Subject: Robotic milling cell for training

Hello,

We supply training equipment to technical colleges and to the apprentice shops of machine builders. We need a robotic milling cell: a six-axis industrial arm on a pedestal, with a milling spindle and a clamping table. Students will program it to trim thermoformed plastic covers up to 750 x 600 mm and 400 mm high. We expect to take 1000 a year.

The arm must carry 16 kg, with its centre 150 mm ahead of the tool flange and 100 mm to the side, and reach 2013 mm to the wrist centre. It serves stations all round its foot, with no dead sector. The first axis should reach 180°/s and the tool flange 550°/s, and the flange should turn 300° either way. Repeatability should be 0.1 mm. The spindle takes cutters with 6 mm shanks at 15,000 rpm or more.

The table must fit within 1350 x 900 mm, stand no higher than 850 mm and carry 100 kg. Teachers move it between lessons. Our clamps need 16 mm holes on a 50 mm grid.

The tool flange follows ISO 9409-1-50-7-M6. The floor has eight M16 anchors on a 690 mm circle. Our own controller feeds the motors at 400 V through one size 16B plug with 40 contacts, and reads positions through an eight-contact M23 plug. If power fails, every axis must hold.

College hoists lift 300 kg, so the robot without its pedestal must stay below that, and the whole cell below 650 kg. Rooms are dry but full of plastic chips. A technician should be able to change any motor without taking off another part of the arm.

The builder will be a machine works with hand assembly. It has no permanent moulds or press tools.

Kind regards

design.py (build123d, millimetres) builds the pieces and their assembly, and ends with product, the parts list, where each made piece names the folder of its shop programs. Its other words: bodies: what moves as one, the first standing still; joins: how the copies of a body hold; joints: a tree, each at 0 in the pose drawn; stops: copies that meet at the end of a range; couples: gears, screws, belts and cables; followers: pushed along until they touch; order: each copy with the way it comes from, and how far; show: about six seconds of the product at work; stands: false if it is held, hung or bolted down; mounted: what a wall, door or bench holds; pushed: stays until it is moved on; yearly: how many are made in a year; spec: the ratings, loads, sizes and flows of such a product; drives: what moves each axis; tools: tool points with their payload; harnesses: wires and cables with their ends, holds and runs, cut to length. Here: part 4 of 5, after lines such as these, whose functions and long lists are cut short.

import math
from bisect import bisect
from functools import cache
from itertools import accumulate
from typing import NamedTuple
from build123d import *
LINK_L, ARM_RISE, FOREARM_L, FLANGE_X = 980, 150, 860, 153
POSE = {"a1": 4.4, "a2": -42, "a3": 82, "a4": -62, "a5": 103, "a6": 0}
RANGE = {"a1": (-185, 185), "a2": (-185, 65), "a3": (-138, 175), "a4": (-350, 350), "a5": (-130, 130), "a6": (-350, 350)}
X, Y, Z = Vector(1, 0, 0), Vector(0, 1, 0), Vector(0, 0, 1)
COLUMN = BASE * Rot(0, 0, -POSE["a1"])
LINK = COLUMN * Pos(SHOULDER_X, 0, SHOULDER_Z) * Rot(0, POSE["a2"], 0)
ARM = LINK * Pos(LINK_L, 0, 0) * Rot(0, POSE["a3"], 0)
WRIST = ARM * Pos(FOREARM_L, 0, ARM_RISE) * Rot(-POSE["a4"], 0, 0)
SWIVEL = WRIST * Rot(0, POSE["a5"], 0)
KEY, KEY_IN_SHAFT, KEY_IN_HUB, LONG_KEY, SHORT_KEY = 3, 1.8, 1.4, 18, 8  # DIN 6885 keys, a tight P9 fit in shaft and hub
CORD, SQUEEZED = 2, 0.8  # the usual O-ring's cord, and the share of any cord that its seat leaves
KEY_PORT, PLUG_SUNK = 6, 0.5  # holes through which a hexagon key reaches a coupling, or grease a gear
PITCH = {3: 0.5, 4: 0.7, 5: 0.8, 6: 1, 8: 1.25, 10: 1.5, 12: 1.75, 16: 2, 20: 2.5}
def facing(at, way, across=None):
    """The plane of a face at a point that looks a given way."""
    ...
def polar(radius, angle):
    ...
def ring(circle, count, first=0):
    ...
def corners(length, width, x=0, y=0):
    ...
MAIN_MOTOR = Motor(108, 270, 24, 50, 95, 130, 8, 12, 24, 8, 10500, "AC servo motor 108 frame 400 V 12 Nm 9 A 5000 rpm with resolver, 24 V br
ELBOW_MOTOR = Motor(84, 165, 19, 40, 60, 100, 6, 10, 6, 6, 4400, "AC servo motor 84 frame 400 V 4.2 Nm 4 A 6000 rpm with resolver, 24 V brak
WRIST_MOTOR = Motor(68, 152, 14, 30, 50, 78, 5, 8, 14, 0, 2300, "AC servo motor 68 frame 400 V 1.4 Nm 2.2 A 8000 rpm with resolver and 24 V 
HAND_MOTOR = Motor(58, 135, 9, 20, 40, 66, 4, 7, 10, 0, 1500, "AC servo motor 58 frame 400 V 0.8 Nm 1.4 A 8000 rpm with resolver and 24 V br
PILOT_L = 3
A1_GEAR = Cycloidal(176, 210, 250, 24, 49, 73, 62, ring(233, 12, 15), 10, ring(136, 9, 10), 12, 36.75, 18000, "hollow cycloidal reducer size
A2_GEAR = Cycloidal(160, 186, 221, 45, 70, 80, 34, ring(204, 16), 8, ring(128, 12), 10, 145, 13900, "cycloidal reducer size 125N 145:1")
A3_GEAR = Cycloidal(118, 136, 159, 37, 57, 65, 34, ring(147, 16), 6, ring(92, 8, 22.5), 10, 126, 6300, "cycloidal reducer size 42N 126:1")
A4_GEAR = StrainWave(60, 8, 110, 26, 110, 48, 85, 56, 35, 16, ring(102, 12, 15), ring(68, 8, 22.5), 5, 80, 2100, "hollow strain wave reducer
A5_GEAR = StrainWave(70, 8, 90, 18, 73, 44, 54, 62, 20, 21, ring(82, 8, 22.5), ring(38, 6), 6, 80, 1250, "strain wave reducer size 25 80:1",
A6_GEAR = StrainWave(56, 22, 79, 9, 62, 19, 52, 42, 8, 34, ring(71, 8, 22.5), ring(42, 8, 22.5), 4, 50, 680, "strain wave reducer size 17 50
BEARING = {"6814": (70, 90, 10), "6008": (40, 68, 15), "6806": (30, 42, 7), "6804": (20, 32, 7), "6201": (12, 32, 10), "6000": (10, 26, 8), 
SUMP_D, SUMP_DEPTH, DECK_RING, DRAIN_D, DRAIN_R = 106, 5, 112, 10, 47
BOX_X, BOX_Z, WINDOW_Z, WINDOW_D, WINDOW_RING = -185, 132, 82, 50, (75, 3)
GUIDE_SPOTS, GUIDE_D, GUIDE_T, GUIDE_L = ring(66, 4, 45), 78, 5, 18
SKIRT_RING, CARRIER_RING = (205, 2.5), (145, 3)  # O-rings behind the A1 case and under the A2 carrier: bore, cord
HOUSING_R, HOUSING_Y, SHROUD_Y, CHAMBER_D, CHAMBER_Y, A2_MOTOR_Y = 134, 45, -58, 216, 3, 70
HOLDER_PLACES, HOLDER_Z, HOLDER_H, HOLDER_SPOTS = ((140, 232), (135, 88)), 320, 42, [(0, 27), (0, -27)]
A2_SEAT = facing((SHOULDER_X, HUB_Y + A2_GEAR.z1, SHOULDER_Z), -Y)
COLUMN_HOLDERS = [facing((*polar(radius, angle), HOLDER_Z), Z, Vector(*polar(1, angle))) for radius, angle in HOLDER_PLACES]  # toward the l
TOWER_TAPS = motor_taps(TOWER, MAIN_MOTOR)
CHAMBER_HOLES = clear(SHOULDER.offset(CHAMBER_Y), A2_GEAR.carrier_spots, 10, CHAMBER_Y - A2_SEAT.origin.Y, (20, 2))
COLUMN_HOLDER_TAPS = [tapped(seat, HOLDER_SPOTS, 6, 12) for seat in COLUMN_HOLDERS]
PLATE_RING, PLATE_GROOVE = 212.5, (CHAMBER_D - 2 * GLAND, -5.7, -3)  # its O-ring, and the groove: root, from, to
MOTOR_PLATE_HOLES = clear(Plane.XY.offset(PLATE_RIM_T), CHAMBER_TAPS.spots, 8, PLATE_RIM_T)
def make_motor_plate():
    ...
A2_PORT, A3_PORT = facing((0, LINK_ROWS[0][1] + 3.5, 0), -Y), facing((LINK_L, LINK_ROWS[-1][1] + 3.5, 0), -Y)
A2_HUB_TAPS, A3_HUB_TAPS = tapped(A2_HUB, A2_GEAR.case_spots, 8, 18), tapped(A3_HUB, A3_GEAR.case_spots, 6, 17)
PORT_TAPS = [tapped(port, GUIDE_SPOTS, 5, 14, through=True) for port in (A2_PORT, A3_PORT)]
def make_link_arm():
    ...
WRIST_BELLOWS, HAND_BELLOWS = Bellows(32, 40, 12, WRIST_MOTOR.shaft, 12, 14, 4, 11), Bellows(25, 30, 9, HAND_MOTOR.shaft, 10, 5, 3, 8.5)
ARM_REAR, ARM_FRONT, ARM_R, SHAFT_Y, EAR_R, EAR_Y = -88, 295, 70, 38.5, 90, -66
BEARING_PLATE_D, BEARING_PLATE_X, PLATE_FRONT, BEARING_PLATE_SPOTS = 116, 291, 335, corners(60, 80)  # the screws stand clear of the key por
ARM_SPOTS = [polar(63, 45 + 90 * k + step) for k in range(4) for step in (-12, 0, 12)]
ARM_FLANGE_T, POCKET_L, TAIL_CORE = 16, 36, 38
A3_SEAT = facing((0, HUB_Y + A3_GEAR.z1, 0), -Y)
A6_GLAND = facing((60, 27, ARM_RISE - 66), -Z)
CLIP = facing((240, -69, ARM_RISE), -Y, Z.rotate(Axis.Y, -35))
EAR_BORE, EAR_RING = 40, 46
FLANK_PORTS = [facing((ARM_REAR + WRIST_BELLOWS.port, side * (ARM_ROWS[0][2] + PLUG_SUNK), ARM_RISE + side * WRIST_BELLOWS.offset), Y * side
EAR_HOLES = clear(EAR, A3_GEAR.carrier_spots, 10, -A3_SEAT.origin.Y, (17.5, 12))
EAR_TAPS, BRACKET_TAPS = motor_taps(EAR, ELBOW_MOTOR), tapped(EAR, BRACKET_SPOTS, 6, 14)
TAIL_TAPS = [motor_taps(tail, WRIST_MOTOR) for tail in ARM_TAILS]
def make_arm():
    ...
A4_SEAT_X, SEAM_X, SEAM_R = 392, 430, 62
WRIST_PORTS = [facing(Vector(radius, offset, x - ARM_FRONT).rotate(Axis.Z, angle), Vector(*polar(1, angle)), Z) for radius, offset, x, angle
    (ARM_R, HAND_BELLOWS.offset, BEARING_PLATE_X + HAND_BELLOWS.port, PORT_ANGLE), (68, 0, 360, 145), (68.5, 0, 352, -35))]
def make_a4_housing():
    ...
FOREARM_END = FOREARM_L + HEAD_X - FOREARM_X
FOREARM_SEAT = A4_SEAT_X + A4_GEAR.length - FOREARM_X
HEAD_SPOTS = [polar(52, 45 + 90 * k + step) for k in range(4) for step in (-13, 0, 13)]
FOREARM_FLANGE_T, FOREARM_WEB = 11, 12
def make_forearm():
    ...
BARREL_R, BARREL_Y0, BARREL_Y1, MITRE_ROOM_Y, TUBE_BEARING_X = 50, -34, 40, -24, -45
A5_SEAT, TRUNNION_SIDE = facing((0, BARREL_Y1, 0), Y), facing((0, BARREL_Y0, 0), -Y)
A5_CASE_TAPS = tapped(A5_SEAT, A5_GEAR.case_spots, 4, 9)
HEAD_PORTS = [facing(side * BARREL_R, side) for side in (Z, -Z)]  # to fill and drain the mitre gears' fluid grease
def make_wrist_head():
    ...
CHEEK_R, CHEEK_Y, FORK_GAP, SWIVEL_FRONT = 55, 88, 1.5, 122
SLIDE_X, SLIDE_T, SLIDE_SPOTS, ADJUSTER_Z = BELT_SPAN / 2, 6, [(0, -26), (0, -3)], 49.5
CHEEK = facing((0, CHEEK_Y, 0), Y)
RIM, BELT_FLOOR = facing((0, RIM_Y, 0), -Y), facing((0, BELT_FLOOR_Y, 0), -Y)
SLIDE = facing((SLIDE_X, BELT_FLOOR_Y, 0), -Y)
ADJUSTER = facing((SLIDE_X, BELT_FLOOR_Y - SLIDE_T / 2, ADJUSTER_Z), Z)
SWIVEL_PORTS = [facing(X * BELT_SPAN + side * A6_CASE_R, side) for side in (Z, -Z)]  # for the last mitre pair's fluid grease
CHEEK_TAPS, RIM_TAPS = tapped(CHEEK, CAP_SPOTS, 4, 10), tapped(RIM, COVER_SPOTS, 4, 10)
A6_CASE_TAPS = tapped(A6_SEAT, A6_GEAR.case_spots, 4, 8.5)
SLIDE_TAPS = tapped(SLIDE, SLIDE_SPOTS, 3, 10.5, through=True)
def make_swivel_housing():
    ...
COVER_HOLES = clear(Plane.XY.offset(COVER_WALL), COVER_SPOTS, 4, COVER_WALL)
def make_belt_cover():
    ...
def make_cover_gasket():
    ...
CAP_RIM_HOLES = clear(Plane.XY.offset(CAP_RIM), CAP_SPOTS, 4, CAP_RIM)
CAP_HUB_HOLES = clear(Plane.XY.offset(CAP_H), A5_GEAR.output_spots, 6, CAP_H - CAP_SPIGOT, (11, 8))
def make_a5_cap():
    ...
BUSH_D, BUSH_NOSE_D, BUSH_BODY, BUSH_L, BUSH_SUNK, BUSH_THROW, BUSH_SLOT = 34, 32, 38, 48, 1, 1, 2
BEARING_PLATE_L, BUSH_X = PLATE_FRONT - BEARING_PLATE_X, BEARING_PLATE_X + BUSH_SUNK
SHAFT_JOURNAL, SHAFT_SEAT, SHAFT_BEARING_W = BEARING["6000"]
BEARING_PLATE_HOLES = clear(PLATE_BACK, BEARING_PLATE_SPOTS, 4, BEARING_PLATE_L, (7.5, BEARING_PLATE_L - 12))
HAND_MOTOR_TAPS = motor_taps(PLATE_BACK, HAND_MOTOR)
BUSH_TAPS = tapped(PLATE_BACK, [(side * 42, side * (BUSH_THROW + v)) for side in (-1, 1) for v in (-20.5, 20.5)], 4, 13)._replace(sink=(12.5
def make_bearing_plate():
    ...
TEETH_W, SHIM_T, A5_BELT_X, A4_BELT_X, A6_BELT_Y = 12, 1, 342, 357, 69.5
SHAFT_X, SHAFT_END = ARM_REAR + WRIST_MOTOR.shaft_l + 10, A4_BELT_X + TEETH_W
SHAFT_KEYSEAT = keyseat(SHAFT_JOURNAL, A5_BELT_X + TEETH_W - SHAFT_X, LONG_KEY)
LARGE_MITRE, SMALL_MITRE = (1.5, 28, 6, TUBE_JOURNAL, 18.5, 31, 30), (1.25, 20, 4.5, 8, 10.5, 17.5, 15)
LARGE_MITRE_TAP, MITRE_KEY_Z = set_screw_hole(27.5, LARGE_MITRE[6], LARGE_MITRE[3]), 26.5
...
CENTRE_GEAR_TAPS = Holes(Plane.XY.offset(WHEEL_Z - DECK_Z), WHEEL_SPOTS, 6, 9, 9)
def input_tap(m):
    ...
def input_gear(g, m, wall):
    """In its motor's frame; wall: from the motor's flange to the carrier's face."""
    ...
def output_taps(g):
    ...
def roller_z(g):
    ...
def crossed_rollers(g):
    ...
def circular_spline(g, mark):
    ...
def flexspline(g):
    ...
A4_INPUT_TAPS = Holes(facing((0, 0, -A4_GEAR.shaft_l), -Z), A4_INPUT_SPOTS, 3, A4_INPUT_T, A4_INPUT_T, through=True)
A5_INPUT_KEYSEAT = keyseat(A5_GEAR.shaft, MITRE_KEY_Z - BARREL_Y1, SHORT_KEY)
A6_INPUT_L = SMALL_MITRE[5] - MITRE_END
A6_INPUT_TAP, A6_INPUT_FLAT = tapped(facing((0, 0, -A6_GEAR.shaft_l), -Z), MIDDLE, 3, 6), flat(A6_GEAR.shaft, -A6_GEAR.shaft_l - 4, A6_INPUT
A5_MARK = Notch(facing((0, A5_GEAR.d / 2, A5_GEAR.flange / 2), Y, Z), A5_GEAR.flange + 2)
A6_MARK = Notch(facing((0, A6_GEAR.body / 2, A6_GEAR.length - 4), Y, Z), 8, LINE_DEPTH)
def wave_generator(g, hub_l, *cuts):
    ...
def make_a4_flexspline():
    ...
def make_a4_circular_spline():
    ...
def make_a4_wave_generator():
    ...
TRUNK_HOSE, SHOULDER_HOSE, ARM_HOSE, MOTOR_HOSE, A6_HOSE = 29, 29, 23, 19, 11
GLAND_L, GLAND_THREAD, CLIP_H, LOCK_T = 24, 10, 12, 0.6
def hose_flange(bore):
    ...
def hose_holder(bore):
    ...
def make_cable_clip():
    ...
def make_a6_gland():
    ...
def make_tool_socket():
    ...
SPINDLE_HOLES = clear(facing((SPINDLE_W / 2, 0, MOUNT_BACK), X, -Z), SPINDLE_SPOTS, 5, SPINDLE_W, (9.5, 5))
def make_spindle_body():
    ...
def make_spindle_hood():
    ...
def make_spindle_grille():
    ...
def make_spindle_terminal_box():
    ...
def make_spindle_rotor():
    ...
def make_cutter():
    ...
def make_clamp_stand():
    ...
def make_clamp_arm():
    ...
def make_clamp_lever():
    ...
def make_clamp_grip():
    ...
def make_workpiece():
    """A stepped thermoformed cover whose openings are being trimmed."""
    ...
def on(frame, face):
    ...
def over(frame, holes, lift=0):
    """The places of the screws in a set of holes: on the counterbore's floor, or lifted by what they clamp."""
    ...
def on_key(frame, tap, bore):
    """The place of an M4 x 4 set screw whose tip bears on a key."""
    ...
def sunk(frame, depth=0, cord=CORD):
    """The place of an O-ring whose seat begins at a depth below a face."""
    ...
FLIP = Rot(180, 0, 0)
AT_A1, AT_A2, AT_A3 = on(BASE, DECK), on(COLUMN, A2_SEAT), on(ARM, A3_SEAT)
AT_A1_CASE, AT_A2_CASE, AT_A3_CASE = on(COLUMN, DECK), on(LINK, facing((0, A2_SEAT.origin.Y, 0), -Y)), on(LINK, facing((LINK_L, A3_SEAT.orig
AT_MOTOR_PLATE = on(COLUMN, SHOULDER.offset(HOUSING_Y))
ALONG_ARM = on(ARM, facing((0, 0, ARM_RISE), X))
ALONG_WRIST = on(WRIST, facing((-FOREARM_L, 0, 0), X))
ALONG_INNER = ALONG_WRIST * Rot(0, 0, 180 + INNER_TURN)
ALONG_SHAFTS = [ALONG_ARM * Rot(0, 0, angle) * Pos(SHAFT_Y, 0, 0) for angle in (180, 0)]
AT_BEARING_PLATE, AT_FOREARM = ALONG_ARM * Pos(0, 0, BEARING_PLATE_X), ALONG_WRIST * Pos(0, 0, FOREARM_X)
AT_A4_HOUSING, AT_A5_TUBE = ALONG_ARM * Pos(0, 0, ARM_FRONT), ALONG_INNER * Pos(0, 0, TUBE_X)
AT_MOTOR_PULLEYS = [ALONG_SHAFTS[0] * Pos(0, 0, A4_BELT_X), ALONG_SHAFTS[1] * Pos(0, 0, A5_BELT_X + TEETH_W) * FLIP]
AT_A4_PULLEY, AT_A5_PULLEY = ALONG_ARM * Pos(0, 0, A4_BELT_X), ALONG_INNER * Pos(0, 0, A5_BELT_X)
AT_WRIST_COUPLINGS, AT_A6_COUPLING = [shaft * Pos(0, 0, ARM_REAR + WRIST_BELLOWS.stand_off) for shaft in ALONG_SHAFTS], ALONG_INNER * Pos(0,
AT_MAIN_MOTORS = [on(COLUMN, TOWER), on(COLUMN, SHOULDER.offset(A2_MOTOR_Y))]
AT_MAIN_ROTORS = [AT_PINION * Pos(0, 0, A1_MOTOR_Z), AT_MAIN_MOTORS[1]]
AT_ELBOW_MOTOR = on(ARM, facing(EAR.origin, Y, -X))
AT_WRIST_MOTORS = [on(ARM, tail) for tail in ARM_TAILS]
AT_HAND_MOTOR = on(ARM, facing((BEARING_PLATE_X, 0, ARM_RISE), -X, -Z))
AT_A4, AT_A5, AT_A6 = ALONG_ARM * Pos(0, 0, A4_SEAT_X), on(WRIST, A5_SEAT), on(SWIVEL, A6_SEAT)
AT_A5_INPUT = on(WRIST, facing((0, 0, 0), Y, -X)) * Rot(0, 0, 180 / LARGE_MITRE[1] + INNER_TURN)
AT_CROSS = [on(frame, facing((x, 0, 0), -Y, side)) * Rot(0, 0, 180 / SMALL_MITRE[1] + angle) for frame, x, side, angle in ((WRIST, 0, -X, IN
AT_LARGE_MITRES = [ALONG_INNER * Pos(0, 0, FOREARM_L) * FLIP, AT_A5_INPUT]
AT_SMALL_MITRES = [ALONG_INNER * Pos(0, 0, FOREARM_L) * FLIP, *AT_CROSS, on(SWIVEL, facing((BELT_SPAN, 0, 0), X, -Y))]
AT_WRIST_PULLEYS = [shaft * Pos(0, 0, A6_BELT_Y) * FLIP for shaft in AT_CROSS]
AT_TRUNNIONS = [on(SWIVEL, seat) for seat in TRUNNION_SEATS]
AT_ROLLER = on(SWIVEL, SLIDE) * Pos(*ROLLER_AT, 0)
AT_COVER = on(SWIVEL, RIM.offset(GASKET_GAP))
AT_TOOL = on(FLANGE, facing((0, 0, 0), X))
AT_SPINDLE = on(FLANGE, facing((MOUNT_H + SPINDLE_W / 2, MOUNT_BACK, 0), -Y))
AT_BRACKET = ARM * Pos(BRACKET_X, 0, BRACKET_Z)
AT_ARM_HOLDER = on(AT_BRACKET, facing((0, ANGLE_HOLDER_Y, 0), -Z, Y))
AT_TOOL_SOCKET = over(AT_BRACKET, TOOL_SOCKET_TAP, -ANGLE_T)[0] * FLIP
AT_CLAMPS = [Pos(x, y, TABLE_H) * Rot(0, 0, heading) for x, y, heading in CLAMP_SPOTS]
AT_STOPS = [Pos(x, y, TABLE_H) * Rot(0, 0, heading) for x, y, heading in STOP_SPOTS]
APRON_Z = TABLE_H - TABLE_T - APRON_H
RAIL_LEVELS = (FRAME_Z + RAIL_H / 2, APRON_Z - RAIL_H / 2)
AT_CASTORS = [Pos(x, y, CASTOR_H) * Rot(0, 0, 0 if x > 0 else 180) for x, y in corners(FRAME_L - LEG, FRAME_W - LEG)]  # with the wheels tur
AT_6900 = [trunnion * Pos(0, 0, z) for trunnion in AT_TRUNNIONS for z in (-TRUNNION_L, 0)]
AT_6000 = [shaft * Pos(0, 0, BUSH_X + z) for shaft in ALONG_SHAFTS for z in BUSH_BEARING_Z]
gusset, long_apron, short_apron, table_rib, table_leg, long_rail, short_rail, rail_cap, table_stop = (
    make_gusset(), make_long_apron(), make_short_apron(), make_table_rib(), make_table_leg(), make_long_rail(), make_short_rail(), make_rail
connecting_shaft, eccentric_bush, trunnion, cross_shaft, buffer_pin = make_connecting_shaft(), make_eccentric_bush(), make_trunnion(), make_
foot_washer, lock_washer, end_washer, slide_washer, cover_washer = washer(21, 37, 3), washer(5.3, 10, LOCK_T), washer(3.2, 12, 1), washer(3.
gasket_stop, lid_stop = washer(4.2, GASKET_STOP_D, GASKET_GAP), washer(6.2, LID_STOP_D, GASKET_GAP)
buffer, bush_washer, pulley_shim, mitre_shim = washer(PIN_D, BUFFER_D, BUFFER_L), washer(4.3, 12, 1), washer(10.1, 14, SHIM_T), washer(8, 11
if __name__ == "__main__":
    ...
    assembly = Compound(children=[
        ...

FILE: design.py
        *[place * motor_rotor(MAIN_MOTOR) for place in AT_MAIN_ROTORS],  # Main motor rotor
        *[place * Pos(u, v, MAIN_MOTOR.flange) * cap_screw(8, 25) for place in AT_MAIN_MOTORS for u, v in TOWER_TAPS.spots],  # Main motor screw

        AT_A2 * cycloidal_carrier(A2_GEAR),  # A2 carrier-1
        *[AT_A2 * place * cycloidal_disc(A2_GEAR) for place in disc_places(A2_GEAR)],  # A2 cycloid disc
        *[AT_A2 * Pos(u, v) * cycloidal_crank(A2_GEAR) for u, v in ring(crank_circle(A2_GEAR), 3)],  # A2 crankshaft
        AT_A2_CASE * cycloidal_case(A2_GEAR),  # A2 case-1
        *[AT_A2_CASE * Pos(0, 0, z) * main_bearing(A2_GEAR) for z in main_bearing_seats(A2_GEAR)],  # A2 main bearing
        AT_A2_CASE * Pos(0, 0, 4) * cycloidal_seal(A2_GEAR),  # A2 lip seal-1
        AT_MAIN_MOTORS[1] * input_gear(A2_GEAR, MAIN_MOTOR, A2_MOTOR_Y - A2_SEAT.origin.Y),  # A2 input gear-1
        on(AT_MAIN_MOTORS[1], input_tap(MAIN_MOTOR).face) * set_screw(8, 8),  # Input set screw-2
        *[place * cap_screw(10, 40) for place in over(COLUMN, CHAMBER_HOLES)],  # A2 carrier screw
        *[place * cap_screw(8, 40) for place in over(LINK, A2_HUB_TAPS, A2_GEAR.z1 - A2_GEAR.z0)],  # A2 case screw
        AT_MOTOR_PLATE * make_motor_plate(),  # Motor plate-1
        AT_MOTOR_PLATE * Pos(0, 0, sum(PLATE_GROOVE[1:]) / 2) * o_ring(PLATE_RING),  # Plate O-ring-1
        *[place * cap_screw(8, 25) for place in over(AT_MOTOR_PLATE, MOTOR_PLATE_HOLES)],  # Motor plate screw
        LINK * make_link_arm(),  # Link arm-1
        on(LINK, A2_PORT) * hose_flange(SHOULDER_HOSE),  # Shoulder hose flange-1
        on(LINK, A3_PORT) * hose_flange(ARM_HOSE),  # Elbow hose flange-1
        *[place * cap_screw(5, 14) for taps in PORT_TAPS for place in over(LINK, taps, GUIDE_T)],  # Link flange screw

        AT_A3 * cycloidal_carrier(A3_GEAR),  # A3 carrier-1
        *[AT_A3 * place * cycloidal_disc(A3_GEAR) for place in disc_places(A3_GEAR)],  # A3 cycloid disc
        *[AT_A3 * Pos(u, v) * cycloidal_crank(A3_GEAR) for u, v in ring(crank_circle(A3_GEAR), 3)],  # A3 crankshaft
        AT_A3_CASE * cycloidal_case(A3_GEAR),  # A3 case-1
        *[AT_A3_CASE * Pos(0, 0, z) * main_bearing(A3_GEAR) for z in main_bearing_seats(A3_GEAR)],  # A3 main bearing
        AT_A3_CASE * Pos(0, 0, 4) * cycloidal_seal(A3_GEAR),  # A3 lip seal-1
        AT_ELBOW_MOTOR * input_gear(A3_GEAR, ELBOW_MOTOR, -A3_SEAT.origin.Y),  # A3 input gear-1
        on(AT_ELBOW_MOTOR, input_tap(ELBOW_MOTOR).face) * set_screw(8, 8),  # Input set screw-3
        *[place * cap_screw(10, 40) for place in over(ARM, EAR_HOLES)],  # A3 carrier screw
        *[place * cap_screw(6, 35) for place in over(LINK, A3_HUB_TAPS, A3_GEAR.z1 - A3_GEAR.z0)],  # A3 case screw
        ARM * make_arm(),  # Arm-1
        sunk(AT_A3) * o_ring(EAR_RING),  # Ear O-ring-1
        sunk(AT_ELBOW_MOTOR, PILOT_L) * o_ring(ELBOW_MOTOR.ring),  # Elbow motor O-ring-1
        *[place * set_screw(8, 8) for place in [on(link, port.offset(-PLUG_SUNK)) for link, ports in ((ARM, FLANK_PORTS), (WRIST, HEAD_PORTS), (SWIVEL, SWIVEL_PORTS)) for port in ports]],  # Port plug
        *[on(AT_A4_HOUSING, port.offset(-1)) * set_screw(8, 8) for port in WRIST_PORTS],  # Wrist plug
        AT_ELBOW_MOTOR * motor_housing(ELBOW_MOTOR),  # Elbow motor housing-1
        AT_ELBOW_MOTOR * motor_stator(ELBOW_MOTOR),  # Elbow motor stator-1
        *[place * motor_tie_screw(ELBOW_MOTOR) for place in tie_places(ELBOW_MOTOR, AT_ELBOW_MOTOR)],  # Elbow motor tie screw
        *[AT_ELBOW_MOTOR * Pos(0, 0, z) * motor_bearing(ELBOW_MOTOR) for z in (1, motor_rooms(ELBOW_MOTOR)[3][0])],  # Elbow motor bearing
        AT_ELBOW_MOTOR * motor_brake(ELBOW_MOTOR),  # Elbow motor brake-1
        AT_ELBOW_MOTOR * motor_resolver(ELBOW_MOTOR),  # Elbow motor resolver-1
        AT_ELBOW_MOTOR * motor_rotor(ELBOW_MOTOR),  # Elbow motor rotor-1
        *[place * cap_screw(6, 20) for place in over(ARM, EAR_TAPS, ELBOW_MOTOR.flange)],  # Elbow motor screw
        AT_BRACKET * make_cable_bracket(),  # Cable bracket-1
        *[place * cap_screw(6, 16) for place in over(ARM, BRACKET_TAPS, ANGLE_T)],  # Cable bracket screw
        on(COLUMN, COLUMN_HOLDERS[0]) * hose_holder(SHOULDER_HOSE),  # Column hose holder-1
        on(COLUMN, COLUMN_HOLDERS[1]) * hose_holder(MOTOR_HOSE),  # Motor hose holder-1
        *[place * cap_screw(6, 16) for taps in COLUMN_HOLDER_TAPS for place in over(COLUMN, taps, 8)],  # Column holder screw
        AT_ARM_HOLDER * hose_holder(ARM_HOSE),  # Arm hose holder-1
        *[AT_ARM_HOLDER * Pos(u, v, 8) * cap_screw(6, 14) for u, v in HOLDER_SPOTS],  # Arm holder screw
        on(ARM, A6_GLAND) * make_a6_gland(),  # A6 gland-1
        AT_TOOL_SOCKET * make_tool_socket(),  # Tool socket-1
        on(ARM, CLIP) * make_cable_clip(),  # Cable clip-1

        *[place * motor_housing(WRIST_MOTOR) for place in AT_WRIST_MOTORS],  # Wrist motor housing
        *[place * motor_stator(WRIST_MOTOR) for place in AT_WRIST_MOTORS],  # Wrist motor stator
        *[place * Pos(0, 0, z) * motor_bearing(WRIST_MOTOR) for place in AT_WRIST_MOTORS for z in (1, motor_rooms(WRIST_MOTOR)[3][0])],  # Wrist motor bearing
        *[place * motor_brake(WRIST_MOTOR) for place in AT_WRIST_MOTORS],  # Wrist motor brake
        *[place * motor_resolver(WRIST_MOTOR) for place in AT_WRIST_MOTORS],  # Wrist motor resolver
        *[place * Pos(0, 0, ARM_REAR) * FLIP * motor_rotor(WRIST_MOTOR) for place in ALONG_SHAFTS],  # Wrist motor rotor
        *[place * cap_screw(5, 16) for taps in TAIL_TAPS for place in over(ARM, taps, WRIST_MOTOR.flange)],  # Wrist motor screw
        *[place * bellows_coupling(WRIST_BELLOWS) for place in AT_WRIST_COUPLINGS],  # Wrist coupling
        *[spot * cap_screw(4, 12) for place in AT_WRIST_COUPLINGS for spot in over(place, WRIST_BELLOWS.taps, WRIST_BELLOWS.screw + 0.5)],  # Wrist coupling screw
        *[place * Pos(0, 0, SHAFT_X) * connecting_shaft for place in ALONG_SHAFTS],  # Connecting shaft
        *[on(place, SHAFT_KEYSEAT.face) * parallel_key(LONG_KEY) for place in (shaft * Pos(0, 0, SHAFT_X) for shaft in ALONG_SHAFTS)],  # Long key
        *[on(place, CROSS_KEYSEAT.face) * parallel_key(LONG_KEY) for place in AT_CROSS],  # Long key
        *[on(AT_A5_TUBE, seat.face) * parallel_key(SHORT_KEY) for seat in A5_TUBE_KEYSEATS],  # Short key
        on(AT_A5_INPUT * Pos(0, 0, BARREL_Y1), A5_INPUT_KEYSEAT.face) * parallel_key(SHORT_KEY),  # Short key-3
        AT_BEARING_PLATE * make_bearing_plate(),  # Bearing plate-1
        *[place * cap_screw(4, 20) for place in over(AT_BEARING_PLATE, BEARING_PLATE_HOLES)],  # Bearing plate screw
        AT_HAND_MOTOR * motor_housing(HAND_MOTOR),  # A6 motor housing-1
        AT_HAND_MOTOR * motor_stator(HAND_MOTOR),  # A6 motor stator-1
        *[AT_HAND_MOTOR * Pos(0, 0, z) * motor_bearing(HAND_MOTOR) for z in (1, motor_rooms(HAND_MOTOR)[3][0])],  # A6 motor bearing
        AT_HAND_MOTOR * motor_brake(HAND_MOTOR),  # A6 motor brake-1
        AT_HAND_MOTOR * motor_resolver(HAND_MOTOR),  # A6 motor resolver-1
        ALONG_INNER * Pos(0, 0, BEARING_PLATE_X) * FLIP * motor_rotor(HAND_MOTOR),  # A6 motor rotor-1
        *[place * cap_screw(4, 14) for place in over(AT_BEARING_PLATE, HAND_MOTOR_TAPS, HAND_MOTOR.flange)],  # A6 motor screw
        AT_A6_COUPLING * bellows_coupling(HAND_BELLOWS),  # A6 coupling-1
        *[place * cap_screw(3, 10) for place in over(AT_A6_COUPLING, HAND_BELLOWS.taps, HAND_BELLOWS.screw + 0.5)],  # A6 coupling screw
        ALONG_INNER * Pos(0, 0, INNER_X) * make_a6_shaft(),  # A6 shaft-1
        AT_A5_TUBE * make_a5_tube(),  # A5 tube-1
        *[ALONG_INNER * Pos(0, 0, x) * inner_ring("6700") for x in INNER_BEARING_X],  # A6 shaft bearing inner ring
        *[ALONG_INNER * Pos(0, 0, x) * outer_ring("6700") for x in INNER_BEARING_X],  # A6 shaft bearing outer ring
        *[place * inner_ring("6900") for place in AT_6900],  # Shaft bearing inner ring
        *[place * outer_ring("6900") for place in AT_6900],  # Shaft bearing outer ring
        *[place * inner_ring("6000") for place in AT_6000],  # Bush bearing inner ring
        *[place * outer_ring("6000") for place in AT_6000],  # Bush bearing outer ring
        ALONG_ARM * Pos(0, 0, TUBE_X) * inner_ring("6804"),  # Pulley bearing inner ring-1
        ALONG_ARM * Pos(0, 0, TUBE_X) * outer_ring("6804"),  # Pulley bearing outer ring-1
        ALONG_WRIST * Pos(0, 0, FOREARM_L + TUBE_BEARING_X) * inner_ring("6804"),  # Tube bearing inner ring-1
        ALONG_WRIST * Pos(0, 0, FOREARM_L + TUBE_BEARING_X) * outer_ring("6804"),  # Tube bearing outer ring-1
        *[shaft * Pos(0, -BUSH_THROW, BUSH_X) * eccentric_bush for shaft in ALONG_SHAFTS],  # Eccentric bush

        *[place * bush_washer for place in over(AT_BEARING_PLATE, BUSH_TAPS, 0.3)],  # Bush washer
        *[place * cap_screw(4, 10) for place in over(AT_BEARING_PLATE, BUSH_TAPS, 1.3)],  # Bush screw
        *[place * pulley_shim for place in (*[shaft * Pos(0, 0, BUSH_X + BUSH_L) for shaft in ALONG_SHAFTS], *[seat * Pos(0, 0, TRUNNION_T) for seat in AT_TRUNNIONS])],  # Pulley shim
        AT_MOTOR_PULLEYS[0] * make_a4_motor_pulley(),  # A4 motor pulley-1
        AT_A4_PULLEY * make_a4_pulley(),  # A4 pulley-1
        *[place * cap_screw(3, 8) for place in over(AT_A4_PULLEY, A4_PULLEY_HOLES)],  # A4 pulley screw
        AT_MOTOR_PULLEYS[1] * make_motor_pulley(),  # Motor pulley-1
        AT_A5_PULLEY * make_a5_pulley(),  # A5 pulley-1
        *[shaft * Pos(-SHAFT_Y, 0, x + TEETH_W / 2) * make_arm_belt() for shaft, x in zip(ALONG_SHAFTS, (A4_BELT_X, A5_BELT_X))],  # Arm belt
        *[on_key(place, HUB_TAP, SHAFT_JOURNAL) * set_screw(4, 4) for place in (*AT_MOTOR_PULLEYS, *AT_WRIST_PULLEYS)],  # Hub set screw

        AT_A4_HOUSING * make_a4_housing(),  # A4 housing-1
        *[ALONG_ARM * Pos(u, v, ARM_FRONT - ARM_FLANGE_T) * FLIP * cap_screw(5, 25) for u, v in ARM_SPOTS],  # A4 housing screw
        AT_A4 * make_a4_flexspline(),  # A4 flexspline-1
        AT_A4 * Pos(0, 0, roller_z(A4_GEAR)) * crossed_rollers(A4_GEAR),  # A4 roller bearing-1
        AT_A4 * make_a4_wave_generator(),  # A4 wave generator-1
        ALONG_WRIST * Pos(0, 0, A4_SEAT_X) * make_a4_circular_spline(),  # A4 circular spline-1
        *[AT_A4 * Pos(u, v, A4_GEAR.flange) * cap_screw(4, 35) for u, v in A4_GEAR.case_spots],  # A4 case screw
        AT_FOREARM * make_forearm(),  # Forearm-1
        *[AT_FOREARM * Pos(u, v, FOREARM_SEAT + FOREARM_WEB) * cap_screw(5, 20) for u, v in A4_GEAR.output_spots],  # Forearm screw
        WRIST * make_wrist_head(),  # Wrist head-1
        *[AT_FOREARM * Pos(u, v, FOREARM_END - FOREARM_FLANGE_T) * FLIP * cap_screw(5, 20) for u, v in HEAD_SPOTS],  # Wrist head screw
        AT_LARGE_MITRES[0] * Pos(0, 0, LARGE_MITRE[5]) * make_tube_spacer(),  # Tube spacer-1
        *[place * mitre_gear(*LARGE_MITRE) for place in AT_LARGE_MITRES],  # Large mitre gear
        *[on_key(place, LARGE_MITRE_TAP, LARGE_MITRE[3]) * set_screw(4, 4) for place in AT_LARGE_MITRES],  # Hub set screw
        *[place * Pos(0, 0, SMALL_MITRE[5]) * mitre_shim for place in AT_SMALL_MITRES[:3]],  # Mitre shim
        *[place * mitre_gear(*SMALL_MITRE) for place in AT_SMALL_MITRES],  # Small mitre gear
        *[place * Pos(0, 0, SMALL_MITRE[4]) * FLIP * end_washer for place in AT_SMALL_MITRES],  # Mitre washer
        *[place * Pos(0, 0, SMALL_MITRE[4] - 1) * FLIP * button_screw(3, 6) for place in AT_SMALL_MITRES],  # Mitre screw

        AT_A5 * circular_spline(A5_GEAR, A5_MARK),  # A5 circular spline-1
        AT_A5 * Pos(0, 0, roller_z(A5_GEAR)) * crossed_rollers(A5_GEAR),  # A5 roller bearing-1
        AT_A5_INPUT * Pos(0, 0, BARREL_Y1) * wave_generator(A5_GEAR, 12, A5_INPUT_KEYSEAT),  # A5 wave generator-1
        on(SWIVEL, A5_SEAT) * flexspline(A5_GEAR),  # A5 flexspline-1
        *[place * cap_screw(4, 25) for place in over(WRIST, A5_CASE_TAPS, A5_GEAR.flange)],  # A5 case screw
        SWIVEL * make_swivel_housing(),  # Swivel housing-1
        on(WRIST, TRUNNION_SIDE) * FLIP * inner_ring("6806"),  # Swivel bearing inner ring-1
        on(WRIST, TRUNNION_SIDE) * FLIP * outer_ring("6806"),  # Swivel bearing outer ring-1
        on(SWIVEL, CHEEK) * make_a5_cap(),  # A5 cap-1
        *[place * button_screw(4, 14) for place in over(on(SWIVEL, CHEEK), CAP_RIM_HOLES)],  # Cap rim screw
        *[place * cap_screw(6, 30) for place in over(on(SWIVEL, CHEEK), CAP_HUB_HOLES)],  # Cap hub screw
        *[place * trunnion for place in AT_TRUNNIONS],  # Trunnion
        *[spot * cap_screw(4, 14) for place in AT_TRUNNIONS for spot in over(place, TRUNNION_HOLES)],  # Trunnion screw
        *[place * cross_shaft for place in AT_CROSS],  # Cross shaft
        AT_WRIST_PULLEYS[0] * make_rear_pulley(),  # Rear pulley-1
        AT_WRIST_PULLEYS[1] * make_front_pulley(),  # Front pulley-1
        on(SWIVEL, facing((0, TEETH_W / 2 - A6_BELT_Y, 0), -Y)) * make_wrist_belt(),  # Wrist belt-1
        on(SWIVEL, SLIDE) * make_tension_slide(),  # Tension slide-1
        *[place * slide_washer for place in over(SWIVEL, SLIDE_TAPS, SLIDE_T)],  # Slide washer
        *[place * cap_screw(3, 12) for place in over(SWIVEL, SLIDE_TAPS, SLIDE_T + 0.5)],  # Slide lock screw
        on(SWIVEL, ADJUSTER.offset(SLIDE_END + 16 - ADJUSTER_Z)) * hex_bolt(4, 16, 7, 2.8),  # Slide adjusting screw-1
        AT_ROLLER * make_roller_spacer(),  # Roller spacer-1
        AT_ROLLER * Pos(0, 0, ROLLER_Z) * washer(*BEARING["6201"]),  # Tension roller-1
        AT_ROLLER * Pos(0, 0, ROLLER_Z + ROLLER_L) * washer(5.3, 15, 1),  # Roller washer-1
        AT_ROLLER * Pos(0, 0, ROLLER_Z + ROLLER_L + 1) * cap_screw(ROLLER_SCREW, 22),  # Roller screw-1
        on(SWIVEL, RIM) * make_cover_gasket(),  # Cover gasket-1
        *[place * gasket_stop for place in over(SWIVEL, RIM_TAPS)],  # Cover stop ring
        AT_COVER * make_belt_cover(),  # Belt cover-1
        *[place * cover_washer for place in over(AT_COVER, COVER_HOLES)],  # Cover lock washer
        *[place * cap_screw(4, 14) for place in over(AT_COVER, COVER_HOLES, LOCK_T)],  # Belt cover screw

        AT_A6 * circular_spline(A6_GEAR, A6_MARK),  # A6 circular spline-1
        AT_A6 * Pos(0, 0, roller_z(A6_GEAR)) * crossed_rollers(A6_GEAR),  # A6 roller bearing-1
        AT_A6 * Rot(0, 0, 180) * wave_generator(A6_GEAR, A6_INPUT_L, A6_INPUT_FLAT, A6_INPUT_TAP),  # A6 wave generator-1
        AT_TOOL * Pos(0, 0, SWIVEL_FRONT - FLANGE_X) * flexspline(A6_GEAR),  # A6 flexspline-1
        *[place * cap_screw(4, 16) for place in over(SWIVEL, A6_CASE_TAPS, A6_GEAR.flange)],  # A6 case screw
        AT_TOOL * make_tool_flange(),  # Tool flange-1
        *[place * cap_screw(4, 14) for place in over(AT_TOOL, TOOL_HOLES)],  # Tool flange screw
        AT_TOOL * Pos(*TOOL_SPOTS[0], -6) * dowel(6, 16),  # Tool pin-1
        AT_TOOL * make_spindle_bracket(),  # Spindle bracket-1
        *[place * cap_screw(6, 30) for place in over(AT_TOOL, MOUNT_FLANGE_HOLES)],  # Spindle bracket screw
        *[place * cap_screw(5, 80) for place in over(AT_SPINDLE, SPINDLE_HOLES)],  # Spindle screw
        AT_SPINDLE * make_spindle_body(),  # Spindle body-1
        AT_SPINDLE * Pos(0, 0, 56) * washer(33, 56, 96),  # Spindle stator-1
        AT_SPINDLE * make_spindle_hood(),  # Spindle hood-1
        AT_SPINDLE * make_spindle_grille(),  # Spindle grille-1
        AT_SPINDLE * make_spindle_terminal_box(),  # Spindle terminal box-1
        AT_SPINDLE * make_spindle_rotor(),  # Spindle rotor-1
        AT_SPINDLE * make_cutter(),  # Cutter-1

        *[facing((0, side * (FRAME_W - LEG) / 2, z), X).location * long_rail for z in RAIL_LEVELS for side in (-1, 1)],  # Long rail
        *[facing((side * (FRAME_L - LEG) / 2, 0, z), Y).location * short_rail for z in RAIL_LEVELS for side in (-1, 1)],  # Short rail
        *[facing((end * FRAME_L / 2, side * (FRAME_W - LEG) / 2, z), X * end).location * rail_cap for z in RAIL_LEVELS for side in (-1, 1) for end in (-1, 1)],  # Rail cap
        *[Pos(x, y, FRAME_Z + RAIL_H + LEG_L / 2) * table_leg for x, y in corners(FRAME_L - LEG, FRAME_W - LEG)],  # Table leg
        *[place * make_castor_pad() for place in AT_CASTORS],  # Castor pad
        *[place * make_castor_frame() for place in AT_CASTORS],  # Castor frame
        *[place * make_castor_wheel() for place in AT_CASTORS],  # Castor wheel
        *[spot * cap_screw(8, 16) for place in AT_CASTORS for spot in over(place, CASTOR_TAPS, CASTOR_PLATE_T)],  # Castor screw
        *[Pos(x - TABLE_T / 2, 0, APRON_Z) * Plane.YZ.location * table_rib for x in RIB_X],  # Table rib
        *[Rot(0, 0, angle) * Pos(TABLE_L / 2 - TABLE_T, 0, APRON_Z) * Plane.YZ.location * short_apron for angle in (0, 180)],  # Short apron
        *[Rot(0, 0, angle) * Pos(TABLE_W / 2 - TABLE_T, 0, APRON_Z) * Plane.YZ.location * long_apron for angle in (-90, 90)],  # Long apron
        Pos(0, 0, TABLE_H - TABLE_T) * make_table_top(),  # Table top-1
        Pos(0, 0, TABLE_H) * make_workpiece(),  # Workpiece-1
        *[place * make_clamp_stand() for place in AT_CLAMPS],  # Clamp stand
        *[place * make_clamp_arm() for place in AT_CLAMPS],  # Clamp arm
        *[place * make_clamp_lever() for place in AT_CLAMPS],  # Clamp lever
        *[place * make_clamp_grip() for place in AT_CLAMPS],  # Clamp grip
        *[place * table_stop for place in AT_STOPS],  # Table stop
        *[place * Pos(0, 0, STOP_T) * flat_head(16, 45, 24, 9, 12) for place in AT_STOPS],  # Stop screw
        *[Pos(x, y, TABLE_H - TABLE_T) * FLIP * nut(16, 24, 14.8) for x, y, _ in (*CLAMP_SPOTS, *STOP_SPOTS)],  # Table nut
    ])


# ---------------------------------------------------------------- The product
ORANGE, BLACK, YELLOW = "#f8700f paint", "#17171a paint", "#e9e424 plastic"


def point(frame, at=(0, 0, 0)):
    return [round(v, 4) for v in (frame * Pos(Vector(at))).position]


def way(frame, direction=Z):
    return [round(v, 8) for v in (frame * Pos(Vector(direction))).position - frame.position]


def copies(piece, *numbers):
    """copies("Pin", 3) are Pin-1 to Pin-3; copies("Pin", 4, 6) are Pin-4 to Pin-6."""
    first, last = numbers if len(numbers) == 2 else (1, *numbers)
    return [f"{piece}-{k}" for k in range(first, last + 1)]


def female(holes):
    return [{"male": False, "d": holes.d, "pitch": PITCH[holes.d], "from": point(holes.face.location, (u, v, 0)), "to": point(holes.face.location, (u, v, -holes.thread))} for u, v in holes.spots]


def male(m, length, pitch=None):
    return [{"male": True, "d": m, "pitch": pitch or PITCH[m], "from": [0, 0, 0], "to": [0, 0, -length]}]


def unit(name, grams, parts):
    """The pieces of one bought unit, from their shares of its mass and their finishes."""
    return {piece: {"bought": name, "grams": round(grams * share, 1), "finish": finish, **({"threads": threads[0]} if threads else {})} for piece, (share, finish, *threads) in parts.items()}


def motor_pieces(size, m, *housings):
    return unit(m.name, m.grams, {**{housing: (0.25, "#0d0d0f paint") for housing in housings}, f"{size} motor stator": (0.38, "copper"), f"{size} motor bearing": (0.015, "steel"),
                                  f"{size} motor brake": (0.12, "blackened steel"), f"{size} motor resolver": (0.02, "brass"), f"{size} motor rotor": (0.2, "steel"),
                                  **({f"{size} motor tie screw": (0.0002, "zinc steel")} if m.key else {})})


def cycloidal_pieces(axis, g, finish, taps):
    return unit(g.name, g.grams, {f"{axis} case": (0.36, finish), f"{axis} carrier": (0.33, "steel", female(carrier_taps(g))), f"{axis} main bearing": (0.022, "chrome"), f"{axis} lip seal": (0.001, "black rubber"),
                                  f"{axis} cycloid disc": (0.08, "blackened steel"), f"{axis} crankshaft": (0.01 if g is A1_GEAR else 0.02, "steel"), f"{axis} input gear": (0.05, "steel", female(taps))})


def wave_pieces(axis, g, finish, *input_taps):
    taps = [female(output_taps(g))]
    return unit(g.name, g.grams, {f"{axis} circular spline": (0.53, finish, *taps * (g is A4_GEAR)), f"{axis} flexspline": (0.27, "steel", *taps * (g is not A4_GEAR)),
                                  f"{axis} roller bearing": (0.032, "chrome"), f"{axis} wave generator": (0.16, "blackened steel", *map(female, input_taps))})


def motor_fixed(size, housing, k=1):
    return [housing, f"{size} motor stator-{k}", *copies(f"{size} motor bearing", 2 * k - 1, 2 * k), f"{size} motor brake-{k}", f"{size} motor resolver-{k}",
            *copies(f"{size} motor tie screw", 4 * k - 3, 4 * k) * (size in ("Main", "Elbow"))]


def whole_motor(size, housing, k=1):
    return [*motor_fixed(size, housing, k), f"{size} motor rotor-{k}"]


def carrier_side(axis):
    return [f"{axis} carrier-1", *copies(f"{axis} cycloid disc", 2), *copies(f"{axis} crankshaft", 3)]


def case_side(axis):
    return [f"{axis} case-1", *copies(f"{axis} main bearing", 2), f"{axis} lip seal-1"]


def whole_wave(axis):
    return [f"{axis} {part}-1" for part in ("circular spline", "flexspline", "roller bearing", "wave generator")]


def rings(bearing, k=1):
    return [f"{bearing} bearing inner ring-{k}", f"{bearing} bearing outer ring-{k}"]


def pressed(bearing, shaft, housing=None, k=1):
    """A ring for which no seat is named slides in it."""
    return [[ring_, seat, "press"] for ring_, seat in zip(rings(bearing, k), (shaft, housing)) if seat]


def small_mitre(k):
    return [f"Small mitre gear-{k}", f"Mitre washer-{k}", f"Mitre screw-{k}"]


def keyed(wheel, k):
    return [f"Pulley shim-{k}", f"Long key-{k}", wheel, f"Hub set screw-{k}"]


def hinge(name, parent, child, frame, axis=Z, at=(0, 0, 0)):
    joint = {"name": name, "type": "hinge", "on": parent, "moves": child, "at": point(frame, at), "axis": way(frame, axis)}
    return {**joint, "range": [round(end - POSE[name], 1) for end in RANGE[name]]} if name in RANGE else joint


def put(names, frame=None, direction=Z, travel=60):
    names = [names] if isinstance(names, str) else names
    return {"put": names, "from": way(frame, direction), "travel": travel} if frame is not None else {"put": names}


def lead_in(names, frame, *moves):
    return {"put": [names] if isinstance(names, str) else names, "path": [way(frame, move) for move in moves]}


def pocketed(screw, frame, length):
    """Twelve screws that go in by threes, sideways into their pocket and then forward."""
    return [lead_in(copies(screw, 3 * k + 1, 3 * k + 3), frame, Z * -length, Vector(*polar(30, 45 + 90 * k))) for k in range(4)]


def group(name, *steps):
    return {"group": name, "steps": list(steps)}


ROOM = Location()
MOTOR_PULLEYS = ("A4 motor pulley-1", "Motor pulley-1")
MADE = {
    ("mild steel S235", BLACK): ["Floor plate", "Pedestal tube", "Gusset", "Pedestal top", "Box cover", "Base cover"],
    ("mild steel S235", "#1c1d21 paint"): ["Long rail", "Short rail", "Rail cap", "Table leg", "Castor pad"],
    ("mild steel S235", "#2a2b2f paint"): ["Table top", "Long apron", "Short apron", "Table rib"],
    ("mild steel S235", "blackened steel"): ["Table stop", "Drag ring"],
    ("mild steel S235", "zinc steel"): ["Cable bracket", "Tension slide", "Gauge block"],
    ("ductile iron", BLACK): ["Base"],
    ("ductile iron", ORANGE): ["Column"],
    # The aluminium castings are A356-T6, heat treated before they are machined
    ("aluminium A356", BLACK): ["Connector box"],
    ("aluminium A356", ORANGE): ["Motor plate", "Link arm", "Arm", "A4 housing", "Forearm", "Wrist head", "Swivel housing", "Belt cover"],
    ("aluminium 6061-T6", ORANGE): ["A5 cap"],
    ("aluminium 6061-T6", "black anodised aluminium"): ["Spindle bracket"],
    ("aluminium 6061-T6", "aluminium"): ["Bearing plate", "A4 motor pulley", "A4 pulley", "Motor pulley", "A5 pulley", "Rear pulley", "Front pulley"],
    ("alloy steel 42CrMo4", "steel"): ["A1 wheel", "A1 pinion shaft", "Cross shaft", "Stop pin", "Buffer pin"],  # bought quenched and tempered
    ("steel C45", "steel"): ["Cable tube", "Connecting shaft", "A5 tube", "A6 shaft", "Eccentric bush", "Tube spacer", "Trunnion", "Roller spacer"],
    ("steel C45", "blackened steel"): ["Tool flange"],
    ("foam", "black rubber"): ["Cover gasket", "Box gasket"],  # closed-cell
    ("FR4", "green"): ["Resolver board"],
}
# Screws are class 10.9. Those in the reducers, and every screw and set screw that turns or shakes, go in with medium thread locker.
STANDARD = {
    "Base cover screw": "ISO7380 M6x10", "Base washer": "ISO7089 M20", "Base bolt": "ISO4017 M20x50", "Box screw": "ISO4762 M6x16", "Board screw": "ISO4762 M3x8", "Earth screw": "ISO4762 M5x10",
    "Box flange screw": "ISO4762 M5x12", "Box cover screw": "ISO7380 M6x12", "Motor socket screw": "ISO4762 M4x12", "Motor socket nut": "ISO4032 M4", "Data socket screw": "ISO4762 M3x10",
    "Data socket nut": "ISO4032 M3", "A1 carrier screw": "ISO4762 M12x35", "A1 case screw": "ISO4762 M10x40", "A1 wheel screw": "ISO4762 M6x16", "Input set screw": "ISO4026 M8x8",
    "Main motor screw": "ISO4762 M8x25", "A2 carrier screw": "ISO4762 M10x40", "A2 case screw": "ISO4762 M8x40", "Motor plate screw": "ISO4762 M8x25", "Mitre screw": "ISO7380 M3x6",
    "Link flange screw": "ISO4762 M5x14", "A3 carrier screw": "ISO4762 M10x40", "A3 case screw": "ISO4762 M6x35", "Elbow motor screw": "ISO4762 M6x20", "Cable bracket screw": "ISO4762 M6x16",
    "Column holder screw": "ISO4762 M6x16", "Arm holder screw": "ISO4762 M6x14", "Wrist motor screw": "ISO4762 M5x16", "Wrist coupling screw": "ISO4762 M4x12", "Bearing plate screw": "ISO4762 M4x20",
    "A6 motor screw": "ISO4762 M4x14", "Hub set screw": "ISO4026 M4x4", "A4 housing screw": "ISO4762 M5x25", "A4 case screw": "ISO4762 M4x35", "Forearm screw": "ISO4762 M5x20",
    "Wrist head screw": "ISO4762 M5x20", "A5 case screw": "ISO4762 M4x25", "Cap rim screw": "ISO7380 M4x14", "Cap hub screw": "ISO4762 M6x30", "Trunnion screw": "ISO4762 M4x14",
    "Slide lock screw": "ISO4762 M3x12", "Slide adjusting screw": "ISO4017 M4x16", "Roller screw": "ISO4762 M5x22", "Belt cover screw": "ISO4762 M4x14", "A6 case screw": "ISO4762 M4x16",
    "Tool flange screw": "ISO4762 M4x14", "Tool pin": "ISO2338 6x16", "Spindle bracket screw": "ISO4762 M6x30", "Spindle screw": "ISO4762 M5x80", "Table nut": "ISO4032 M16", "Tension roller": "BEARING 6201",
    "Castor screw": "ISO4762 M8x16", "Slide washer": "ISO7089 M3", "Bush screw": "ISO4762 M4x10", "Cover earth stud": "ISO7380 M5x10", "Cover earth nut": "ISO4032 M5",
    "A6 coupling screw": "ISO4762 M3x10", "A4 pulley screw": "ISO4762 M3x8", "Gauge block screw": "ISO7380 M5x18",
    **{f"{name} bearing {side} ring": f"BEARING {size}" for name, size in (("Shaft", 6900), ("Bush", 6000), ("Pulley", 6804), ("Tube", 6804)) for side in ("inner", "outer")},
}
O_RINGS = {"Deck": (DECK_RING, CORD), "Window": WINDOW_RING, "Skirt": SKIRT_RING, "Shoulder": CARRIER_RING, "Plate": (PLATE_RING, CORD), "Main motor": (MAIN_MOTOR.ring, CORD), "Ear": (EAR_RING, CORD), "Elbow motor": (ELBOW_MOTOR.ring, CORD)}
PIECES = {
    **{name: {"folder": name.lower().replace(" ", "_"), "material": material, "finish": finish} for (material, finish), names in MADE.items() for name in names},
    **{name: {"bought": size} for name, size in STANDARD.items()},
    **{f"{name} O-ring": {"bought": f"ORING {bore}x{cord}", "material": "rubber NBR"} for name, (bore, cord) in O_RINGS.items()},
    **{name: {"bought": STANDARD[name], "finish": "zinc steel"} for name in ("Cap rim screw", "Cap hub screw", "Belt cover screw", "A6 case screw", "Motor plate screw", "Cable bracket screw", "Gauge block screw")},
    **motor_pieces("Main", MAIN_MOTOR, "A1 motor housing", "A2 motor housing"), **motor_pieces("Elbow", ELBOW_MOTOR, "Elbow motor housing"),
    **motor_pieces("Wrist", WRIST_MOTOR, "Wrist motor housing"), **motor_pieces("A6", HAND_MOTOR, "A6 motor housing"),
    **cycloidal_pieces("A1", A1_GEAR, "steel", CENTRE_GEAR_TAPS), **cycloidal_pieces("A2", A2_GEAR, ORANGE, input_tap(MAIN_MOTOR)), **cycloidal_pieces("A3", A3_GEAR, ORANGE, input_tap(ELBOW_MOTOR)),
    **wave_pieces("A4", A4_GEAR, "steel", A4_INPUT_TAPS), **wave_pieces("A5", A5_GEAR, "steel"), **wave_pieces("A6", A6_GEAR, ORANGE, A6_INPUT_TAP),
    **{piece: entry for name, size, grams in (("Wheel", 6814, 130), ("Pinion", 6008, 190), ("Swivel", 6806, 25), ("A6 shaft", 6700, 2))
       for piece, entry in unit(f"ball bearing {size}-2RS", grams, {f"{name} bearing inner ring": (0.35, "steel"), f"{name} bearing outer ring": (0.65, "steel")}).items()},
    **unit("air-cooled spindle motor 400 V 0.75 kW 1.8 A 18000 rpm with ER16 collet", 3600, {
        "Spindle body": (0.4, "aluminium"), "Spindle stator": (0.3, "copper"), "Spindle hood": (0.02, "#2a2a2d plastic"), "Spindle grille": (0.005, "zinc steel"),
        "Spindle terminal box": (0.025, "#3c3c40 plastic"), "Spindle rotor": (0.25, "steel")}),
    **unit("vertical toggle clamp 2 kN on M16 table adapter", 620, {"Clamp stand": (0.55, "zinc steel", male(16, 28)), "Clamp arm": (0.2, "zinc steel"), "Clamp lever": (0.17, "zinc steel"), "Clamp grip": (0.08, YELLOW)}),
    **unit("levelling castor 250 kg, 90 mm high on its foot, plate 73 x 73, wheel 50", 600, {"Castor frame": (0.92, "zinc steel"), "Castor wheel": (0.08, "black plastic")}),
    "Cutter": {"bought": "HSS router cutter 6 x 60, two flutes", "finish": "steel", "grams": 12},
    "Large mitre gear": {"bought": "hardened and ground Zerol mitre gear module 1.5, 28 teeth, bore 20 with keyway", "finish": "blackened steel", "grams": 55, "threads": female(LARGE_MITRE_TAP)},
    "Small mitre gear": {"bought": "hardened and ground Zerol mitre gear module 1.25, 20 teeth, D-bore 8", "finish": "blackened steel", "grams": 16},
    "Wrist coupling": {"bought": "bellows coupling 32 x 40 with clamp hubs, bores 14 and 12, 4.5 Nm", "finish": "aluminium", "grams": 52, "threads": female(WRIST_BELLOWS.taps)},
    "A6 coupling": {"bought": "bellows coupling 25 x 30 with clamp hubs, bores 9 and 10, 2 Nm", "finish": "aluminium", "grams": 22, "threads": female(HAND_BELLOWS.taps)},
    "Long key": {"bought": "parallel key DIN 6885 A 3 x 3 x 18", "finish": "steel", "grams": 1.2},
    "Short key": {"bought": "parallel key DIN 6885 A 3 x 3 x 8", "finish": "steel", "grams": 0.5},
    "Pulley shim": {"bought": "shim ring 10 x 14 x 1", "finish": "steel", "grams": 0.6},
    "Bush washer": {"bought": "large washer 4.3 x 12 x 1", "finish": "zinc steel", "grams": 0.8},
    "Roller washer": {"bought": "large washer 5.3 x 15 x 1", "finish": "zinc steel", "grams": 1.2},
    "Base pin": {"bought": "round locating pin 12 g6, shank 10 p6", "finish": "steel", "grams": 22},
    "Diamond pin": {"bought": "diamond locating pin 12 g6, shank 10 p6", "finish": "steel", "grams": 17},
    "Box stop ring": {"bought": "shim ring 6.2 x 9 x 1", "finish": "steel", "grams": 0.3},
    "Mitre washer": {"bought": "large washer 3.2 x 12 x 1", "finish": "zinc steel", "grams": 0.8},
    "Mitre shim": {"bought": "shim ring 8 x 11 x 1, picked from 0.75 to 1.35 in steps of 0.05", "finish": "steel", "grams": 0.2},
    "Arm belt": {"bought": "timing belt HTD 180-5M-9", "material": "TPU", "finish": "black rubber", "grams": 4},
    "Wrist belt": {"bought": "timing belt HTD 280-5M-9", "material": "TPU", "finish": "black rubber", "grams": 7},
    "Cover stop ring": {"bought": "shim ring 4.2 x 6 x 1", "finish": "steel", "grams": 0.1},
    "Cover lock washer": {"bought": "ribbed lock washer 4.3 x 7", "finish": "zinc steel", "grams": 0.1},
    **{name: {"bought": "taper screw plug M8 x 8", "finish": finish, "grams": 2.5, "threads": male(8, 8)} for name, finish in (("Port plug", ORANGE), ("Wrist plug", "zinc steel"))},
    "Earth lock washer": {"bought": "serrated lock washer DIN 6798 A 5.3", "finish": "zinc steel", "grams": 0.3},
    "Tube seal": {"bought": "radial shaft seal 58 x 72 x 8 FKM", "material": "rubber FKM", "finish": "black rubber", "grams": 20},
    "Buffer": {"bought": "hollow polyurethane buffer 40 x 24 x 32, 90 Shore A", "material": "TPU", "finish": "black plastic", "grams": 31},
    "Gauge cartridge": {"bought": "mastering gauge cartridge M8 with sprung pin, reach 17.5, and cap", "finish": "zinc steel", "grams": 18, "threads": male(8, 5)},
    "Long gauge cartridge": {"bought": "mastering gauge cartridge M8 with sprung pin, reach 76, and cap", "finish": "zinc steel", "grams": 21, "threads": male(8, 5)},
    "Oil plug": {"bought": "magnetic screw plug M12 with seal", "finish": "zinc steel", "grams": 13, "threads": male(12, 10)},
    "Stop screw": {"bought": "low-head socket screw DIN 7984 M16x45", "finish": "blackened steel", "grams": 90, "threads": male(16, 45)},
    # The clamps are split, so that the cable set is changed with its plugs on; each is drawn as one piece
    "Box hose flange": {"bought": "flanged conduit clamp 29 mm", "material": "PA6", "finish": "black plastic", "grams": 35},
    "Elbow hose flange": {"bought": "flanged hose clamp 23 mm", "material": "PA6", "finish": "black plastic", "grams": 38},
    "Shoulder hose flange": {"bought": "flanged conduit clamp 29 mm", "material": "PA6", "finish": "black plastic", "grams": 35},
    "Column hose holder": {"bought": "conduit clamp block 29 mm", "material": "PA6", "finish": "black plastic", "grams": 50},
    "Arm hose holder": {"bought": "hose clamp block 23 mm", "material": "PA6", "finish": "black plastic", "grams": 50},
    "Motor hose holder": {"bought": "hose clamp block 19 mm", "material": "PA6", "finish": "black plastic", "grams": 50},
    "Cable clip": {"bought": "steel cable clamp 7 mm with rubber lining and M6 stud", "finish": "blackened steel", "grams": 16, "threads": male(6, 8)},
    "Edge bush": {"bought": "edge protection bush for a 52 mm bore", "material": "PA6", "finish": "black plastic", "grams": 5},
    # The A6 motor's two plugs pass its thread
    "A6 gland": {"bought": "split cable gland M32x1.5", "material": "PA6", "finish": "black plastic", "grams": 25, "threads": male(32, GLAND_THREAD, 1.5)},
    "Tool socket": {"bought": "M12 power bulkhead feed-through, K-coded, 4 + PE, 630 V, M16x1.5", "finish": "nickel", "grams": 25, "threads": male(16, ANGLE_T, 1.5)},
    "Motor socket": {"bought": "heavy-duty bulkhead connector 16B, 40 contacts and earth, 500 V 16 A", "finish": "grey paint", "grams": 260},
    "Data socket": {"bought": "M23 flange socket, 8 contacts", "finish": "nickel", "grams": 45},
    "Workpiece": {"bought": "thermoformed ABS cover, to be trimmed", "material": "ABS", "finish": "#4a4a4d plastic", "grams": 3600, "prop": True},
}
BODIES = {
    "base": ["Floor plate-1"],
    "drag ring": ["Drag ring-1"],
    "column": ["Column-1", *case_side("A1"), *copies("A1 case screw", 12), "Wheel bearing outer ring-1", "Pinion bearing outer ring-1", "Tube seal-1", *copies("Buffer", 2), "Gauge cartridge-1",
               *copies("Buffer pin", 2), "Stop pin-1", "Long gauge cartridge-1", "Motor hose holder-1",
               *copies("Oil plug", 3), *motor_fixed("Main", "A1 motor housing-1"), *motor_fixed("Main", "A2 motor housing-1", 2), *copies("Main motor screw", 8), *carrier_side("A2"),
               *copies("A2 carrier screw", 12), "Motor plate-1", "Plate O-ring-1", *copies("Motor plate screw", 8), "Column hose holder-1", *copies("Column holder screw", 4),
               "Skirt O-ring-1", "Shoulder O-ring-1", *copies("Main motor O-ring", 2)],
    "link arm": ["Link arm-1", *case_side("A2"), *copies("A2 case screw", 16), *case_side("A3"), *copies("A3 case screw", 16), "Shoulder hose flange-1", "Elbow hose flange-1",
                 *copies("Link flange screw", 8), "Earth lock washer-3", "Earth screw-3"],
    "arm": ["Arm-1", *carrier_side("A3"), *copies("A3 carrier screw", 8), "Buffer-3", "Buffer pin-3", "Long gauge cartridge-2", "Gauge cartridge-2", *motor_fixed("Elbow", "Elbow motor housing-1"), *copies("Elbow motor screw", 4),
            "Cable bracket-1", *copies("Cable bracket screw", 2), "Arm hose holder-1", *copies("Arm holder screw", 2), "A6 gland-1", "Tool socket-1", "Cable clip-1",
            *motor_fixed("Wrist", "Wrist motor housing-1"), *motor_fixed("Wrist", "Wrist motor housing-2", 2), *copies("Wrist motor screw", 8), *motor_fixed("A6", "A6 motor housing-1"),
            *copies("A6 motor screw", 4), "Bearing plate-1", *copies("Bearing plate screw", 4), *copies("Bush bearing outer ring", 4), "Pulley bearing outer ring-1",
            *copies("Eccentric bush", 2), *copies("Bush washer", 4), *copies("Bush screw", 4), *copies("Arm belt", 2), *copies("Port plug", 2), *copies("Wrist plug", 3),
            "A4 housing-1", *copies("A4 housing screw", 12), "A4 flexspline-1", "A4 roller bearing-1", *copies("A4 case screw", 12), "Ear O-ring-1", "Elbow motor O-ring-1", *copies("Oil plug", 4, 5)],
    "wrist": ["Forearm-1", "A4 circular spline-1", *copies("Forearm screw", 8), "Wrist head-1", *copies("Wrist head screw", 12), "Tube bearing outer ring-1", "Swivel bearing outer ring-1",
              "A5 circular spline-1", "A5 roller bearing-1", *copies("A5 case screw", 8), *copies("Port plug", 3, 4)],
